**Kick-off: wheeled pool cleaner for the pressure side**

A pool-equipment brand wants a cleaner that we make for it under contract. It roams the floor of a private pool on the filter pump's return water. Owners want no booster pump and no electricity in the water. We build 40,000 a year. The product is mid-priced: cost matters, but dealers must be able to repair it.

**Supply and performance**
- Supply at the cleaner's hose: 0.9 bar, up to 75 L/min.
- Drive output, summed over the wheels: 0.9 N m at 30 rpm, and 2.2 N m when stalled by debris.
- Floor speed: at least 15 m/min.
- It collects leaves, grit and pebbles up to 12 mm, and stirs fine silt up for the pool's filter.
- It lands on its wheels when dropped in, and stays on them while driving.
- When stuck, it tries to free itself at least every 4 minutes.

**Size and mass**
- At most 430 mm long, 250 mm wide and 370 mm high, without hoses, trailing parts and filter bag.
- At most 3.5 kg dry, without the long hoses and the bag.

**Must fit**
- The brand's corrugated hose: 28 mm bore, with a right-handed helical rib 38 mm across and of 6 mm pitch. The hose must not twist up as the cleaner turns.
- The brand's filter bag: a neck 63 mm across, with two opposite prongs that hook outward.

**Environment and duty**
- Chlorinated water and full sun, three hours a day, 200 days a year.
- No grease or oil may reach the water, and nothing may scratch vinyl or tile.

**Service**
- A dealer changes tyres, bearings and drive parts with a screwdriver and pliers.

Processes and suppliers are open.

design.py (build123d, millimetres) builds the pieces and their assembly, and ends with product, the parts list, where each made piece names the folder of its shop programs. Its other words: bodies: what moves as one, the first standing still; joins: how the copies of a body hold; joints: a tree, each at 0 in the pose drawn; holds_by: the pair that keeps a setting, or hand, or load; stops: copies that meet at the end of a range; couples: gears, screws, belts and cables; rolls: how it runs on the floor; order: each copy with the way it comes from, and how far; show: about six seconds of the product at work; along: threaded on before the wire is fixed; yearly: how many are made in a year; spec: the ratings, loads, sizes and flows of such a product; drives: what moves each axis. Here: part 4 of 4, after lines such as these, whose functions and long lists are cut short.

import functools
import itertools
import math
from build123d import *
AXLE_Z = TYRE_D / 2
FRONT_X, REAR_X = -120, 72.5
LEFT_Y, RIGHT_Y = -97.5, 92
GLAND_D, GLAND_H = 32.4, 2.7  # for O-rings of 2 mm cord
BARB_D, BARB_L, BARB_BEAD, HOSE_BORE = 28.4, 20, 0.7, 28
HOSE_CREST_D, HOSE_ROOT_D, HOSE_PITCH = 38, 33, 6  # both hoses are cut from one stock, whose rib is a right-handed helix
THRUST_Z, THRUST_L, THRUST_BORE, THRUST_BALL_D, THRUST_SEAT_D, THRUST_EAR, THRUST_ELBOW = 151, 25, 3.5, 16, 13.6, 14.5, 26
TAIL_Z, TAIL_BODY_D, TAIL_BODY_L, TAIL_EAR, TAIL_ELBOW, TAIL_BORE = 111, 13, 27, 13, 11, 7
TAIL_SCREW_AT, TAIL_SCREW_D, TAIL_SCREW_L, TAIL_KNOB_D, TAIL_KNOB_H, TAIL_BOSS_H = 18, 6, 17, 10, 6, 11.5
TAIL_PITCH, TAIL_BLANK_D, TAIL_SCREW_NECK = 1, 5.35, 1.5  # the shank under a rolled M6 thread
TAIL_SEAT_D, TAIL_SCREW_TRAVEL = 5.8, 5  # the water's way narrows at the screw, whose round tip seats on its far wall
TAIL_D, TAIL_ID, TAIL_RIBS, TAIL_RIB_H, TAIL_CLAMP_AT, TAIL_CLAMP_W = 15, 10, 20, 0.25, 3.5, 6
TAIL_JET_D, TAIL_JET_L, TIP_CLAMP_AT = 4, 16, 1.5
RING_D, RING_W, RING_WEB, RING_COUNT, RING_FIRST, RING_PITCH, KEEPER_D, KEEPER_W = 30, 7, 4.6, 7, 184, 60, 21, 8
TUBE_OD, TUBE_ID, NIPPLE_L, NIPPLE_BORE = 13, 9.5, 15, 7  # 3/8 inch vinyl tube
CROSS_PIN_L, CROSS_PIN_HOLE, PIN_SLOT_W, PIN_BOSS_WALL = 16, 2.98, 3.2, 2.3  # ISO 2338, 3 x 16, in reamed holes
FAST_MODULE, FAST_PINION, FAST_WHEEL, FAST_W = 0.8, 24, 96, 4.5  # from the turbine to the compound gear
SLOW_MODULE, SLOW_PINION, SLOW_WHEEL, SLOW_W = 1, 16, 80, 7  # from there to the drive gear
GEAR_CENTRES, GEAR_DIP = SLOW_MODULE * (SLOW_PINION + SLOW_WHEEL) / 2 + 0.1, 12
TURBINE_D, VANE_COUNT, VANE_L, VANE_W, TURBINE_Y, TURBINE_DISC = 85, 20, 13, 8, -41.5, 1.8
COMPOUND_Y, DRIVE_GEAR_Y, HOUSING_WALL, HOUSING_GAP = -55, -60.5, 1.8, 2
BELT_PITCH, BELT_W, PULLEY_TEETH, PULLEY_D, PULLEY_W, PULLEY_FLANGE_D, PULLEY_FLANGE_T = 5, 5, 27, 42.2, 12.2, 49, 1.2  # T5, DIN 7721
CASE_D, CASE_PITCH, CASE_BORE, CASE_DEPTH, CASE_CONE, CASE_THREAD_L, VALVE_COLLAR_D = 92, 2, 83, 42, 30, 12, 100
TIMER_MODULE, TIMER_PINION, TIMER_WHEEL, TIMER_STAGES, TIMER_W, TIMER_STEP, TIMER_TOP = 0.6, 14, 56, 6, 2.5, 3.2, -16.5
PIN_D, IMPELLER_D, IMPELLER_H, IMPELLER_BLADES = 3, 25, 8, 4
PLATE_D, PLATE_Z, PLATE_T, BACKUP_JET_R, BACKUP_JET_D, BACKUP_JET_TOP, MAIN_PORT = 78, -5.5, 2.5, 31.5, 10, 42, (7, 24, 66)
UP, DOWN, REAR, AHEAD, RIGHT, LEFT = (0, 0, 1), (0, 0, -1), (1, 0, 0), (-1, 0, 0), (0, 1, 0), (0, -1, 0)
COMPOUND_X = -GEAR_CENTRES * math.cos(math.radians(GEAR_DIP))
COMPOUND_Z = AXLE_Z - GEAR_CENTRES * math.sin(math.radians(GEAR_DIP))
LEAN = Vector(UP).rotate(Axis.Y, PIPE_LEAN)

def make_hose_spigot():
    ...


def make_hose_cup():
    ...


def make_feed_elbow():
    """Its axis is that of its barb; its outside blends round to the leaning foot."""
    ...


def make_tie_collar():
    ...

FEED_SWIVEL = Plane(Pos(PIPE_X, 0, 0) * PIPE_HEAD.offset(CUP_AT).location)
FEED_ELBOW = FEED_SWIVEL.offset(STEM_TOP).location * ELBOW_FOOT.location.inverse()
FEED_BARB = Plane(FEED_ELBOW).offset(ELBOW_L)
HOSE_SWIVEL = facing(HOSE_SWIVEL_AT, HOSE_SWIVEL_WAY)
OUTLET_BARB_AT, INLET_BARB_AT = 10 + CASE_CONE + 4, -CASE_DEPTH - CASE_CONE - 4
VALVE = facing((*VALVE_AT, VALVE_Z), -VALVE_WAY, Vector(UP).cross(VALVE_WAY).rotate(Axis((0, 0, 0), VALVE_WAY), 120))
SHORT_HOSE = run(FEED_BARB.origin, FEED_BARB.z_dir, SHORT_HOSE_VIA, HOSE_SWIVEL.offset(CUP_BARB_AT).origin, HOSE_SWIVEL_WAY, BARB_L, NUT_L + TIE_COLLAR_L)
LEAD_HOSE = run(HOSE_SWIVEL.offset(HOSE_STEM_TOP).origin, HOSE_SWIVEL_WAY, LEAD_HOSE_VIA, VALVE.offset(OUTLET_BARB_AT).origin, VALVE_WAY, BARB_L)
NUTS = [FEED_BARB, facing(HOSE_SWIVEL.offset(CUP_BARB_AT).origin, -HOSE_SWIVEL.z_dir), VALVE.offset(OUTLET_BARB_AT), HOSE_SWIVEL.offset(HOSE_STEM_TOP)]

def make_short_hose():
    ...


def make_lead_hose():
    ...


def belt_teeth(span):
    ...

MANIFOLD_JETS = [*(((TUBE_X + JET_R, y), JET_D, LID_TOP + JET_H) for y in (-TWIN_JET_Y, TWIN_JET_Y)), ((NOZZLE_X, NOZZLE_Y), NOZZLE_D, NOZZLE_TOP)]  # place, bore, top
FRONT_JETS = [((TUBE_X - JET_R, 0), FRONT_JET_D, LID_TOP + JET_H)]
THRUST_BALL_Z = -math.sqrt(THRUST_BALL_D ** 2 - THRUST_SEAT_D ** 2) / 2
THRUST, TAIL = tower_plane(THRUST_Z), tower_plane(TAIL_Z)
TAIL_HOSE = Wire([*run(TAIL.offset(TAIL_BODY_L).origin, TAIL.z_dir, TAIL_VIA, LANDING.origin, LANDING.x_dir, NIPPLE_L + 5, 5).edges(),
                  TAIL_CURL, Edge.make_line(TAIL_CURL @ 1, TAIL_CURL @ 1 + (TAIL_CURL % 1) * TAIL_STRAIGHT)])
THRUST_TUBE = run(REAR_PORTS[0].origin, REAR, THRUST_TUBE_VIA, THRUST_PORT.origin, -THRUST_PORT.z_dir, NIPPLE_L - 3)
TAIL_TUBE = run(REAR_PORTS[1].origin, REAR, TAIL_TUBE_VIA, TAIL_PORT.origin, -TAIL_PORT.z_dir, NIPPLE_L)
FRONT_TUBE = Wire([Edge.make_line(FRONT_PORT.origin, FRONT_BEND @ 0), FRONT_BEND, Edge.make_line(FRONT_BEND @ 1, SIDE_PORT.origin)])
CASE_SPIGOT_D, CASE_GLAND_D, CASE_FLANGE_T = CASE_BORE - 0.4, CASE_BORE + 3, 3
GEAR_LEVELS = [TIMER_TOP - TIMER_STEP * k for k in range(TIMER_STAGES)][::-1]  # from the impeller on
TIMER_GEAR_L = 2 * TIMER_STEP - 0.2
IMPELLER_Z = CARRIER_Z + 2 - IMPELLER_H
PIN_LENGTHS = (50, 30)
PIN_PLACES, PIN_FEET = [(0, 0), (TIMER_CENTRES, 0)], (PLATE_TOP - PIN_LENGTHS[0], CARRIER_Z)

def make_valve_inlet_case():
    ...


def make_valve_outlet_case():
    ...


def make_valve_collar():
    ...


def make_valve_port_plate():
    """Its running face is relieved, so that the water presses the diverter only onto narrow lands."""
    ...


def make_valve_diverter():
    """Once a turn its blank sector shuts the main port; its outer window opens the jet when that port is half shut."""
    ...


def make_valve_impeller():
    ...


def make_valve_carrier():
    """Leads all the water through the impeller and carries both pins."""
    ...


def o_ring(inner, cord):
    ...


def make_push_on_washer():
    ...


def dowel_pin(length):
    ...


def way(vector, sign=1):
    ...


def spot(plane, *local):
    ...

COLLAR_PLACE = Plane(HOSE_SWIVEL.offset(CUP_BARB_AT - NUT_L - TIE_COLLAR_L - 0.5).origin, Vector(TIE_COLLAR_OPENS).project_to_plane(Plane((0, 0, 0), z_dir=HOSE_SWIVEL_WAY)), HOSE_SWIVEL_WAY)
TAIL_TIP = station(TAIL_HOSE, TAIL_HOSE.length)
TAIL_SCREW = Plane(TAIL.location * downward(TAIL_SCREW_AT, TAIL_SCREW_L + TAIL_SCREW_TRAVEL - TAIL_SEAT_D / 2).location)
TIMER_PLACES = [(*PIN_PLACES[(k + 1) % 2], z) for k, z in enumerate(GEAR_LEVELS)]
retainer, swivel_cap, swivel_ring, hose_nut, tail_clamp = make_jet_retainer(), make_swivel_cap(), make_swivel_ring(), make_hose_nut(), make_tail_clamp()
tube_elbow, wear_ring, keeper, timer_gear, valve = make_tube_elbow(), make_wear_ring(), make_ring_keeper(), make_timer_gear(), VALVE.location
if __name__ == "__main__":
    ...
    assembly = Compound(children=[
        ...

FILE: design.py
        FEED_ELBOW * make_feed_elbow(),  # Feed elbow-1
        make_short_hose(),  # Short hose-1
        COLLAR_PLACE.location * make_tie_collar(),  # Bag tie collar-1
        *[place.location * hose_nut for place in NUTS[:3]],  # Hose nut
        NUTS[3].location * hose_nut,  # White hose nut-1
        HOSE_SWIVEL.location * make_hose_cup(),  # Hose swivel cup-1
        HOSE_SWIVEL.location * make_hose_spigot(),  # Hose swivel spigot-1
        HOSE_SWIVEL.location * swivel_cap,  # Hose swivel cap-1
        make_lead_hose(),  # Lead hose-1
        valve * make_valve_outlet_case(),  # Valve outlet case-1
        valve * make_valve_inlet_case(),  # Valve inlet case-1
        valve * make_valve_collar(),  # Valve collar-1
        valve * Pos(0, 0, -GLAND_H / 2) * o_ring(82, 2),  # Valve O-ring-1
        valve * make_valve_port_plate(),  # Valve port plate-1
        valve * make_valve_carrier(),  # Valve carrier-1
        valve * make_valve_impeller(),  # Valve impeller-1
        valve * make_valve_diverter(),  # Valve diverter-1
        *[valve * Pos(*at) * timer_gear for at in TIMER_PLACES],  # Timer gear
        valve * Pos(*PIN_PLACES[0], PIN_FEET[0]) * dowel_pin(PIN_LENGTHS[0]),  # Centre pin-1
        valve * Pos(*PIN_PLACES[1], PIN_FEET[1]) * dowel_pin(PIN_LENGTHS[1]),  # Side pin-1
        valve * Pos(*PIN_PLACES[1], GEAR_LEVELS[-2] + TIMER_GEAR_L + 0.2) * make_push_on_washer(),  # Push-on washer-1
    ])

GREY, LIGHT_GREY, DARK, BLACK, WHITE, BLUE = "#96938c plastic", "#b4b7b9 plastic", "#45474a plastic", "#1d1e20 plastic", "#e9e7e2 plastic", "#14248f plastic"
HOSE_GREY, ACETAL = "#404246 plastic", "acetal (POM)"


def made(name, material, finish, folder=None, **more):
    return {name: {"folder": folder or name.lower().replace(" ", "_").replace("-", "_"), "material": material, "finish": finish, **more}}


def bought(name, title, material=None, finish=None, grams=None, **more):
    given = {"material": material, "finish": finish, "grams": grams}
    return {name: {"bought": title, **{key: value for key, value in given.items() if value}, **more}}


def thread(male, d, pitch, start, end):
    return {"male": male, "d": d, "pitch": pitch, "from": [round(v, 3) for v in start], "to": [round(v, 3) for v in end]}


def copies(name, *numbers):
    return [f"{name}-{k}" for k in numbers]


def put(what, source=None, travel=None, **more):
    step = {"put": [what] if isinstance(what, str) else what, **more}
    return {**step, "from": way(source), "travel": travel} if source is not None else step


def bearing(k, kind="Bearing"):
    return [f"{kind} {ring} ring-{k}" for ring in ("inner", "outer")]


def pool_bearing(kind, title, grams):
    """Both rings of an open ball bearing with acetal races and cage and 316 balls, which runs flooded and without grease; grams are theirs."""
    return {**bought(f"{kind} inner ring", title, ACETAL, WHITE, grams[0]), **bought(f"{kind} outer ring", title, ACETAL, WHITE, grams[1])}


def hinge(name, on, moves, at, axis, **more):
    return {"name": name, "type": "hinge", "on": on, "moves": moves, "at": list(at), "axis": way(axis), **more}


def wheel_steps(k):
    """Builds a double-side wheel aside; k is 1 at the front, 2 at the rear."""
    return {"group": f"wheel {k}", "steps": [put(f"Double-side wheel-{k}"), put(f"Tyre-{k + 1}", RIGHT, 35), put(bearing(2 * k + 2), LEFT, 10), put(bearing(2 * k + 3), RIGHT, 25), put(f"Wheel pulley-{k}", LEFT, 20)]}


def spigot_steps(k, axis, spigot):
    return {"group": f"spigot {k}", "steps": [put(spigot), put(bearing(k, "Swivel bearing"), axis, 40)]}


def swivel_steps(k, axis, cap):
    return [put(f"Swivel ring-{k}", axis, 12), put(f"@spigot {k}", axis, 15), put(cap, axis, 50), put(copies("Short screw", 13 + 2 * k, 14 + 2 * k), axis, 16)]


def hose_steps(hose, *nuts):
    """Screws a nut onto each end of a hose; each is (its copy, its place)."""
    return {"group": hose.lower(), "steps": [put(f"{hose}-1"), *(put(nut, -place.z_dir, 3 * HOSE_PITCH, lead=HOSE_PITCH, at=spot(place)) for nut, place in nuts)]}


def flow(outlet, jet_d, **valve):
    return {"of": "water", "bar": SUPPLY_BAR, "in": spot(VALVE, 0, 0, INLET_BARB_AT - BARB_L + 3), "out": outlet, "bore": jet_d - 1, **valve}


SUPPLY_BAR = 0.9
FEED_HOSE = f"corrugated EVA pool hose, {HOSE_BORE} bore, helical rib {HOSE_CREST_D} x {HOSE_PITCH}"
OUTLETS = [*(([*at, top - 1], d) for at, d, top in MANIFOLD_JETS + FRONT_JETS), (spot(THRUST, 0, 0, THRUST_L - 1), THRUST_BORE), (spot(TAIL_TIP, 0, 0, 2), TAIL_JET_D)]
TAIL_SCREW_TURN = 360 * TAIL_SCREW_TRAVEL / TAIL_PITCH
MESH_OUT, HUB_OUT, LIFT_OUT = Vector(REAR).rotate(Axis.Y, -GEAR_DIP) * 4, [0, 1.5, 0], [0, 0, 85]  # how the gears leave their places
CLIP_SLIDE = 8.5  # inside a wheel's recess
DOWNSTREAM, HOSE_WAY, BARB_WAY = VALVE.z_dir, HOSE_SWIVEL.z_dir, FEED_BARB.z_dir
TIMER_BODIES = [f"timer gear {k}" for k in range(1, TIMER_STAGES)] + ["diverter"]

product = {
    "name": "Pressure-side pool cleaner robot, three wheels, water turbine drive",
    "yearly": 40000,
    "pieces": {
        **made("Base", "ASA", GREY), **made("Top shell", "PC", BLUE), **made("Rear cover", "PC", BLUE), **made("Vacuum tube", "ASA", LIGHT_GREY), **made("Feed pipe", "ASA", DARK),
        **made("Float nose", "ASA", BLACK), **made("Float tail", "ASA", BLACK), **made("Weight", "stainless steel 316", "stainless steel"), **made("Frame", "PBT-GF30", LIGHT_GREY),
        **made("Upper turbine housing", "ASA", LIGHT_GREY), **made("Lower turbine housing", "ASA", LIGHT_GREY),
        **made("Turbine", ACETAL, BLACK), **made("Compound gear", ACETAL, BLACK), **made("Drive gear", ACETAL, BLACK),
        **made("Compound shaft", "stainless steel 316", "stainless steel"), **made("Drive shaft", "stainless steel 316", "stainless steel"), **made("Stub axle", "stainless steel 316", "stainless steel"),
        **made("Transfer pulley", ACETAL, WHITE), **made("Wheel pulley", ACETAL, WHITE), **made("Belt divider", ACETAL, WHITE), **made("Bearing shield", ACETAL, WHITE),
        **made("Front axle block", "PBT-GF30", WHITE), **made("Rear axle block", "PBT-GF30", WHITE),
        **made("Single wheel", "ASA", GREY), **made("Double-side wheel", "ASA", GREY), **made("Tyre", "TPU", "#63666a rubber"), **made("Hub cap", "PP", GREY),
        **made("Manifold pan", "ASA", LIGHT_GREY), **made("Manifold lid", "ASA", LIGHT_GREY), **made("Front jet pan", "ASA", LIGHT_GREY), **made("Front jet lid", "ASA", LIGHT_GREY),
        **made("Jet retainer", ACETAL, LIGHT_GREY), **made("Thrust housing", "ASA", DARK), **made("Thrust nozzle", ACETAL, DARK),
        **made("Tail barb", "ASA", BLACK, threads=[thread(False, TAIL_SCREW_D, TAIL_PITCH, (TAIL_BOSS_H, 0, TAIL_SCREW_AT), (0, 0, TAIL_SCREW_AT))]),
        **made("Tail screw", "stainless steel 316", "stainless steel", threads=[thread(True, TAIL_SCREW_D, TAIL_PITCH, (0, 0, -TAIL_SCREW_NECK), (0, 0, TAIL_BLANK_D / 2 - TAIL_SCREW_L))]),
        **made("Tube elbow", "ASA", DARK), **made("Tail clamp", ACETAL, BLACK), **made("Wear ring", "TPU", "#2d7fb8 plastic"), **made("Ring keeper", ACETAL, BLACK), **made("Tail jet", ACETAL, BLACK), **made("Scrubber", "foam", "#2a2b2d foam"),
        **made("Feed swivel cup", "ASA", DARK), **made("Feed swivel spigot", "ASA", DARK), **made("Feed elbow", "ASA", DARK), **made("Feed swivel cap", "ASA", "#7c7f82 plastic", "swivel_cap"), **made("Hose swivel cap", "ASA", WHITE, "swivel_cap"),
        **made("Hose swivel cup", "ASA", WHITE), **made("Hose swivel spigot", "ASA", WHITE), **made("Swivel ring", ACETAL, WHITE), **made("Bag tie collar", ACETAL, "#2b2e30 plastic"),
        **made("Hose nut", "ASA", DARK), **made("White hose nut", "ASA", WHITE, "hose_nut"),
        # The valve's threads are cut after moulding, not formed by unscrewing cores
        **made("Valve inlet case", "ASA", BLACK, threads=[thread(True, CASE_D, CASE_PITCH, (0, 0, 0), (0, 0, -CASE_THREAD_L))]), **made("Valve outlet case", "ASA", BLACK),
        **made("Valve collar", "ASA", BLACK, threads=[thread(False, CASE_D, CASE_PITCH, (0, 0, -CASE_THREAD_L), (0, 0, CASE_FLANGE_T))]),
        **made("Valve port plate", "ASA", WHITE), **made("Valve carrier", "ASA", WHITE), **made("Valve impeller", ACETAL, WHITE), **made("Valve diverter", ACETAL, WHITE), **made("Timer gear", ACETAL, WHITE),
        **pool_bearing("Bearing", "BEARING 698", (0.5, 2.5)), **pool_bearing("Small bearing", "BEARING 688", (0.3, 1.2)),
        **pool_bearing("Swivel bearing", "ball bearing 6806, 30 x 42 x 7, acetal races, 316 stainless balls, open", (2, 6)),
        **bought("Cross pin", f"ISO2338 {PIN_D}x{CROSS_PIN_L}", "stainless steel 316", "stainless steel"),
        **bought("E-clip", "DIN6799 6", "stainless steel 316", "stainless steel"),
        **bought("Short screw", "TAPPING 4.2x13", "stainless steel 316", "stainless steel"), **bought("Long screw", "TAPPING 4.2x19", "stainless steel 316", "stainless steel"),
        **bought("Lock washer", "spring lock washer No. 8, stainless, 4.3 x 7.4 x 1", "stainless steel 316", "stainless steel", 0.2),
        **bought("Short belt", f"timing belt T5, {BELT_W} wide, endless, {belt_teeth(REAR_X)} teeth, polyurethane with aramid cords", "rubber", "black rubber", 3, flexible=True),
        **bought("Long belt", f"timing belt T5, {BELT_W} wide, endless, {belt_teeth(-FRONT_X)} teeth, polyurethane with aramid cords", "rubber", "black rubber", 4, flexible=True),
        **bought("Pipe O-ring", "ORING 29x2", "rubber EPDM"), **bought("Thrust O-ring", "ORING 12x2.5", "rubber EPDM"), **bought("Valve O-ring", "ORING 82x2", "rubber EPDM"),
        **bought("Thrust tube", f"vinyl hose 9.5 x 13, cut to {THRUST_TUBE.length:.0f}", "TPE", "clear", 11, flexible=True, tube=TUBE_OD),
        **bought("Tail tube", f"vinyl hose 9.5 x 13, cut to {TAIL_TUBE.length:.0f}", "TPE", "clear", 8, flexible=True, tube=TUBE_OD),
        **bought("Front jet tube", f"vinyl hose 9.5 x 13, cut to {FRONT_TUBE.length:.0f}", "TPE", "clear", 16, flexible=True, tube=TUBE_OD),
        **bought("Tail hose", f"ribbed vinyl hose 10 x 15, cut to {TAIL_HOSE.length:.0f}", "TPE", "#9a9da3 plastic", 78, flexible=True, tube=TAIL_D),
        **bought("Short hose", f"{FEED_HOSE}, cut to {SHORT_HOSE.length:.0f}", "TPE", HOSE_GREY, 40, flexible=True),
        **bought("Lead hose", f"{FEED_HOSE}, cut to {LEAD_HOSE.length:.0f}", "TPE", HOSE_GREY, 56, flexible=True),
        **bought("Tube tie", "cable tie 3.6 x 140, nylon, 180 N", "pa66", BLACK, 0.4, flexible=True),
        **bought("Push-on washer", "push-on retaining washer for a 3 mm shaft, stainless, 9.7 outside", "stainless steel 316", "stainless steel", 0.1),
        **bought("Centre pin", "ISO2338 3x50", "stainless steel 316", "stainless steel"), **bought("Side pin", "ISO2338 3x30", "stainless steel 316", "stainless steel"),
    },
    "bodies": {
        "chassis": ["Base-1"],
        "drive shaft": ["Drive shaft-1", "Drive gear-1", "Single wheel-1", "Tyre-1", "Hub cap-1", "Transfer pulley-1", "Belt divider-1", "Bearing shield-1",
                        *copies("Small bearing inner ring", 2, 3), *copies("Bearing inner ring", 1, 2), *copies("E-clip", 1, 2, 3, 4), *copies("Cross pin", 1, 2)],
        "compound gear": ["Compound gear-1", "Compound shaft-1", "Bearing inner ring-3", "Small bearing inner ring-1", *copies("E-clip", 5, 6)],
        "turbine": ["Turbine-1", *copies("Small bearing outer ring", 2, 3)],
        "front wheel": ["Double-side wheel-1", "Wheel pulley-1", "Tyre-2", "Hub cap-2", *copies("Bearing outer ring", 4, 5)],
        "rear wheel": ["Double-side wheel-2", "Wheel pulley-2", "Tyre-3", "Hub cap-3", *copies("Bearing outer ring", 6, 7)],
        "thrust nozzle": ["Thrust nozzle-1"],
        "tail screw": ["Tail screw-1"],
        "tail": ["Tail hose-1", *copies("Tail clamp", 1, 2), "Tail jet-1", "Scrubber-1", *copies("Wear ring", *range(1, RING_COUNT + 1)), *copies("Ring keeper", *range(1, 2 * RING_COUNT + 1))],
        "short hose": ["Feed swivel spigot-1", "Swivel bearing inner ring-1", "Feed elbow-1", "Short hose-1", "Bag tie collar-1", *copies("Hose nut", 1, 2), "Hose swivel cup-1", "Hose swivel cap-1",
                       "Swivel bearing outer ring-2", "Swivel ring-2", *copies("Short screw", 17, 18)],
        "back-up valve": ["Hose swivel spigot-1", "Swivel bearing inner ring-2", "White hose nut-1", "Lead hose-1", "Hose nut-3", "Valve outlet case-1", "Valve inlet case-1", "Valve collar-1", "Valve O-ring-1",
                          "Valve port plate-1", "Valve carrier-1", "Centre pin-1", "Side pin-1", "Push-on washer-1"],
        "impeller": ["Valve impeller-1"],
        **{name: [f"Timer gear-{k + 1}"] for k, name in enumerate(TIMER_BODIES[:-1])},
        "diverter": ["Valve diverter-1", f"Timer gear-{TIMER_STAGES}"],
    },
    "joins": [
        # Glue is solvent cement, and the welds are ultrasonic; tyres, hoses and the scrubber are stretched onto their seats.
        ["Top shell-1", "Vacuum tube-1", "snap"], ["Float nose-1", "Float tail-1", "glue"], ["Float nose-1", "Feed pipe-1", "snap"],
        ["Lower turbine housing-1", "Base-1", "press"], ["Manifold pan-1", "Base-1", "press"], ["Front jet pan-1", "Base-1", "press"],
        ["Manifold lid-1", "Manifold pan-1", "weld"], ["Front jet lid-1", "Front jet pan-1", "weld"],
        ["Front axle block-1", "Stub axle-1", "overmould"], ["Rear axle block-1", "Stub axle-2", "overmould"],
        ["Single wheel-1", "Drive shaft-1", "press"], *([pin, "Drive shaft-1", "press"] for pin in copies("Cross pin", 1, 2)), ["Belt divider-1", "Transfer pulley-1", "press"], ["Compound gear-1", "Compound shaft-1", "press"],
        *([f"Wheel pulley-{k}", f"Double-side wheel-{k}", "press"] for k in (1, 2)),
        *([f"{part}-{k + 1}", wheel, how] for k, wheel in enumerate(["Single wheel-1", *copies("Double-side wheel", 1, 2)]) for part, how in (("Tyre", "press"), ("Hub cap", "snap"))),
        *([f"Bearing outer ring-{k + 1}", seat, "press"] for k, seat in enumerate(3 * ["Frame-1"] + copies("Double-side wheel", 1, 1, 2, 2))),
        ["Small bearing outer ring-1", "Frame-1", "press"], *([ring, "Turbine-1", "press"] for ring in copies("Small bearing outer ring", 2, 3)),
        ["Swivel bearing inner ring-1", "Feed swivel spigot-1", "press"], ["Swivel bearing inner ring-2", "Hose swivel spigot-1", "press"],
        *([tube, fitting, "press"] for tube, fittings in (("Thrust tube-1", ("Manifold pan-1", "Tube elbow-1")), ("Tail tube-1", ("Manifold pan-1", "Tube elbow-2")),
                                                          ("Front jet tube-1", ("Manifold pan-1", "Front jet pan-1")), ("Tail hose-1", ("Tail barb-1", "Tail jet-1", "Scrubber-1")),
                                                          ("Short hose-1", ("Feed elbow-1", "Hose swivel cup-1")), ("Lead hose-1", ("Hose swivel spigot-1", "Valve outlet case-1"))) for fitting in fittings),
        *([f"Tube tie-{k + 1}", tube, "clamp"] for k, tube in enumerate(2 * ["Thrust tube-1"] + 2 * ["Tail tube-1"] + 2 * ["Front jet tube-1"])),
        *([clamp, "Tail hose-1", "press"] for clamp in copies("Tail clamp", 1, 2)), *([f"Ring keeper-{k + 1}", "Tail hose-1", "press"] for k in range(2 * RING_COUNT)),
        ["Tube elbow-1", "Thrust housing-1", "glue"], ["Tube elbow-2", "Tail barb-1", "glue"], ["Feed swivel cup-1", "Feed pipe-1", "glue"],
        ["Feed elbow-1", "Feed swivel spigot-1", "glue"], ["Bag tie collar-1", "Short hose-1", "snap"],
        ["Valve port plate-1", "Valve outlet case-1", "glue"], ["Valve carrier-1", "Valve inlet case-1", "glue"], ["Centre pin-1", "Valve carrier-1", "press"], ["Side pin-1", "Valve carrier-1", "press"],
        ["Push-on washer-1", "Side pin-1", "press"],
    ],
    "joints": [
        hinge("drive shaft", "chassis", "drive shaft", (0, 0, AXLE_Z), LEFT),
        hinge("compound gear", "chassis", "compound gear", (COMPOUND_X, COMPOUND_Y, COMPOUND_Z), LEFT),
        hinge("turbine", "chassis", "turbine", (0, TURBINE_Y, AXLE_Z), LEFT),
        hinge("front wheel", "chassis", "front wheel", (FRONT_X, RIGHT_Y, AXLE_Z), LEFT),
        hinge("rear wheel", "chassis", "rear wheel", (REAR_X, RIGHT_Y, AXLE_Z), LEFT),
        {"name": "thrust aim", "type": "ball", "on": "chassis", "moves": "thrust nozzle", "at": spot(THRUST, 0, 0, THRUST_BALL_Z), "axis": way(THRUST.z_dir), "range": [-12, 12],
         "holds_by": ["Thrust O-ring-1", "Thrust nozzle-1"]},
        {"name": "tail screw", "type": "screw", "on": "chassis", "moves": "tail screw", "at": spot(TAIL_SCREW), "axis": way(TAIL_SCREW.z_dir, -1), "pitch": TAIL_PITCH, "range": [0, TAIL_SCREW_TURN]},
        hinge("tail whip", "chassis", "tail", spot(TAIL, 0, 0, TAIL_BODY_L + TAIL_CLAMP_AT + TAIL_CLAMP_W / 2), UP, range=[-25, 25], flexes="Tail hose-1", holds_by="load", after={"feed swivel": 60}),
        hinge("feed swivel", "chassis", "short hose", spot(FEED_SWIVEL), LEAN, holds_by="load", after={"hose swivel": 90}),
        hinge("hose swivel", "short hose", "back-up valve", spot(HOSE_SWIVEL), HOSE_WAY, holds_by="load", after={"feed swivel": 20}),
        hinge("impeller", "back-up valve", "impeller", spot(VALVE, 0, 0, IMPELLER_Z), DOWNSTREAM),
        *(hinge(name, "back-up valve", name, spot(VALVE, *at), DOWNSTREAM) for name, at in zip(TIMER_BODIES, TIMER_PLACES)),
    ],
    "stops": [{"joint": "tail screw", "at": TAIL_SCREW_TURN, "between": ["Tail screw-1", "Tail barb-1"]}],
    "couples": [
        {"follows": "compound gear", "drive": "drive shaft", "ratio": -SLOW_WHEEL / SLOW_PINION, "between": ["Compound gear-1", "Drive gear-1"]},
        {"follows": "turbine", "drive": "compound gear", "ratio": -FAST_WHEEL / FAST_PINION, "between": ["Turbine-1", "Compound gear-1"]},
        {"follows": "front wheel", "drive": "drive shaft", "between": ["Wheel pulley-1", "Transfer pulley-1"], "belt": "Long belt-1"},
        {"follows": "rear wheel", "drive": "drive shaft", "between": ["Wheel pulley-2", "Transfer pulley-1"], "belt": "Short belt-1"},
        *({"follows": TIMER_BODIES[k - 1] if k else "impeller", "drive": TIMER_BODIES[k], "ratio": -TIMER_WHEEL / TIMER_PINION,
           "between": [f"Timer gear-{k}" if k else "Valve impeller-1", f"Timer gear-{k + 1}"]} for k in reversed(range(TIMER_STAGES))),
    ],
    # The nozzle's 0.29 L/s at 12 m/s gives 0.1 N m on the vanes at 600 rpm and 0.12 at stall; the gears are 20 to 1, and the flooded train passes on about half,
    # but nine tenths when it stands.
    # The valve's impeller turns at about 1300 rpm, so through 4096 to 1 the back-up jet fires every 3.1 minutes.
    "drives": [{"joint": "drive shaft", "by": ["Lower turbine housing-1", "Turbine-1"], "rated": 0.9, "peak": 2.2, "speed": 180}],
    "rolls": {"along": [-1, 0, 0], "wheels": [["drive shaft", "Tyre-1"], ["front wheel", "Tyre-2"], ["rear wheel", "Tyre-3"]], "driven_by": "drive shaft"},
    "order": [
        put("Base-1"),
        {"group": "tail outlet", "steps": [put("Tail barb-1"), put("Tube elbow-2", -TAIL.z_dir, 8)]},
        put("@tail outlet", path=[[-50, 0, 0], [0, 0, 90]]), put(copies("Short screw", 10, 11), TAIL.z_dir, 16), put("Tail screw-1", TAIL_SCREW.z_dir, 10),
        {"group": "thrust jet", "steps": [put("Thrust housing-1"), put("Tube elbow-1", -THRUST.z_dir, 8), put("Thrust O-ring-1", THRUST.z_dir, 15), put("Thrust nozzle-1", THRUST.z_dir, 15)]},
        put("@thrust jet", path=[[-30, 0, 0], [0, 0, 45]]), put(copies("Short screw", 8, 9), THRUST.z_dir, 16),
        {"group": "manifold", "steps": [put("Manifold pan-1"), put("Manifold lid-1", UP, 6)]}, put("@manifold", UP, 150),
        {"group": "front jet", "steps": [put("Front jet pan-1"), put("Front jet lid-1", UP, 6)]}, put("@front jet", UP, 100),
        # Each tube is bent into place and pushed onto its two barbs
        *(put(tube, in_place="threaded") for tube in ("Thrust tube-1", "Tail tube-1", "Front jet tube-1")), put(copies("Tube tie", *range(1, 7)), in_place="tied"),
        put(copies("Jet retainer", 1, 2), UP, 80), put("Weight-1", UP, 80), put("Lower turbine housing-1", UP, 70),
        # The blocks are not slid onto their stubs but moulded round them
        {"group": "front axle", "steps": [put("Stub axle-1"), put("Front axle block-1", LEFT, 25), put("E-clip-7", UP, 10)]},
        {"group": "rear axle", "steps": [put("Stub axle-2"), put("Rear axle block-1", LEFT, 25), put("E-clip-9", UP, 10)]},
        {"group": "turbine", "steps": [put("Turbine-1"), put(bearing(2, "Small bearing"), RIGHT, 13), put(bearing(3, "Small bearing"), RIGHT, 8), put("Drive gear-1", LEFT, 12)]},
        {"group": "pulley", "steps": [put("Transfer pulley-1"), put("Long belt-1", LEFT, 15), put("Belt divider-1", LEFT, 10), put("Short belt-1", LEFT, 8)]},
        {"group": "shaft", "steps": [put("Drive shaft-1"), put("Cross pin-1", UP, 15)]},
        wheel_steps(1), wheel_steps(2),
        {"group": "single wheel", "steps": [put("Single wheel-1"), put("Tyre-1", LEFT, 35)]},
        # The frame lies on a jig, whose nests hold the gears in line while each shaft is pushed through them.
        {"group": "drive", "steps": [
            put("Frame-1"), put(bearing(1, "Small bearing"), LEFT, 45), put("Compound gear-1", path=[HUB_OUT, LIFT_OUT]), put("Compound shaft-1", LEFT, 45), put(copies("E-clip", 5, 6), UP, 50),
            put(bearing(3), LEFT, 10), put(bearing(1), RIGHT, 10), put("@turbine", path=[list(MESH_OUT), LIFT_OUT]), put("@shaft", LEFT, 150), put(bearing(2), LEFT, 36),
            put(copies("E-clip", 2, 3), UP, 50), put("@front axle", UP, 40), put("@rear axle", UP, 40), put(copies("Lock washer", 1, 2, 3, 4), UP, 30), put(copies("Long screw", 1, 2, 3, 4), UP, 45),
            # The belts go on with the pulley and hang round the stubs; the wheels slide into their loops, and only then are the blocks drawn apart and their screws tightened.
            put(copies("Bearing shield", 1, 2, 3), RIGHT, 50), put("Cross pin-2", UP, 40), put("@pulley", RIGHT, 50), put("E-clip-1", path=[[0, 0, CLIP_SLIDE], [0, 20, 0]]),
            put("@wheel 1", RIGHT, 50), put("@wheel 2", RIGHT, 50), put(copies("E-clip", 8, 10), path=[[0, 0, CLIP_SLIDE], [0, 20, 0]]), put(copies("Hub cap", 2, 3), RIGHT, 15),
            put("@single wheel", LEFT, 32), put("E-clip-4", path=[[0, 0, -CLIP_SLIDE], [0, -20, 0]]), put("Hub cap-1", LEFT, 15)]},
        put("@drive", UP, 170), put("Upper turbine housing-1", UP, 60), put(copies("Short screw", 1, 2, 3, 4), UP, 60),

        spigot_steps(1, LEAN, "Feed swivel spigot-1"),
        {"group": "feed pipe", "steps": [put("Feed pipe-1"), put("Feed swivel cup-1", LEAN, 12), *swivel_steps(1, LEAN, "Feed swivel cap-1"), put("Feed elbow-1", LEAN, 12), put("Pipe O-ring-1", DOWN, 8)]},
        {"group": "mast", "steps": [put("Vacuum tube-1"), put("@feed pipe", LEFT, 40), put(copies("Short screw", 5, 6, 7), RIGHT, 16)]},
        put("@mast", UP, 60), put(copies("Short screw", 13, 14), UP, 16), put("Top shell-1", UP, 260), put("Rear cover-1", REAR, 110), put("Short screw-12", THRUST.z_dir, 16),
        {"group": "float", "steps": [put("Float nose-1"), put("Float tail-1", REAR, 10)]}, put("@float", REAR, 70),
        {"group": "tail", "steps": [put("Tail hose-1"), *(put(name, along="Tail hose-1") for k in range(1, RING_COUNT + 1) for name in (f"Ring keeper-{2 * k - 1}", f"Wear ring-{k}", f"Ring keeper-{2 * k}")),
                                    put("Scrubber-1", along="Tail hose-1"), put("Tail clamp-2", TAIL_TIP.z_dir, 10), put("Tail jet-1", TAIL_TIP.z_dir, 20), put("Tail clamp-1", AHEAD, 10)]},
        put("@tail", TAIL.z_dir, 20),
        # Each nut is run back along its hose while that is pushed over the barb, and then screwed home over the bead
        hose_steps("Short hose", ("Hose nut-1", NUTS[0]), ("Hose nut-2", NUTS[1])), put("@short hose", BARB_WAY, 26), put("Bag tie collar-1", -COLLAR_PLACE.x_dir, 40),
        spigot_steps(2, HOSE_WAY, "Hose swivel spigot-1"),
        {"group": "hose swivel", "steps": [put("Hose swivel cup-1"), *swivel_steps(2, HOSE_WAY, "Hose swivel cap-1")]}, put("@hose swivel", HOSE_WAY, 28),
        hose_steps("Lead hose", ("White hose nut-1", NUTS[3]), ("Hose nut-3", NUTS[2])), put("@lead hose", HOSE_WAY, 26),
        {"group": "outlet case", "steps": [put("Valve outlet case-1"), put("Valve port plate-1", -DOWNSTREAM, 6), put("Valve O-ring-1", -DOWNSTREAM, 8)]},
        {"group": "valve", "steps": [
            put("Valve inlet case-1"), put("Valve carrier-1", DOWNSTREAM, 60), put(["Centre pin-1", "Side pin-1"], DOWNSTREAM, 55), put("Valve impeller-1", DOWNSTREAM, 55),
            *(put(f"Timer gear-{k + 1}", DOWNSTREAM, 40) for k in range(TIMER_STAGES)), put("Push-on washer-1", DOWNSTREAM, 15),
            put("Valve diverter-1", DOWNSTREAM, 20), put("@outlet case", DOWNSTREAM, 10), put("Valve collar-1", DOWNSTREAM, 85)]},
        put("@valve", -DOWNSTREAM, 28),
    ],
    "show": [{"move": {"drive shaft": 270, "diverter": 45, "feed swivel": 20, "hose swivel": 20, "tail whip": -25}, "seconds": 1.5, "steady": True},
             {"move": {"drive shaft": 540, "diverter": 90, "feed swivel": 40, "hose swivel": -20, "tail whip": 15, "thrust aim.tilt": 10}, "seconds": 1.5, "steady": True},
             {"move": {"drive shaft": 810, "diverter": 135, "feed swivel": 20, "hose swivel": 20, "tail whip": -25}, "seconds": 1.5, "steady": True},
             {"move": {"drive shaft": 1080, "diverter": 180, "feed swivel": 0, "hose swivel": 0, "tail whip": 0, "thrust aim.tilt": 0}, "seconds": 1.5, "steady": True}],
    "spec": {
        "grams": 3000,
        "flows": [
            *(flow(outlet, d, open={"diverter": 0}, shut={"diverter": 180}) for outlet, d in OUTLETS),
            flow(spot(VALVE, 0, BACKUP_JET_R, BACKUP_JET_TOP - 2), BACKUP_JET_D, open={"diverter": 180}, shut={"diverter": 0})],
    },
}
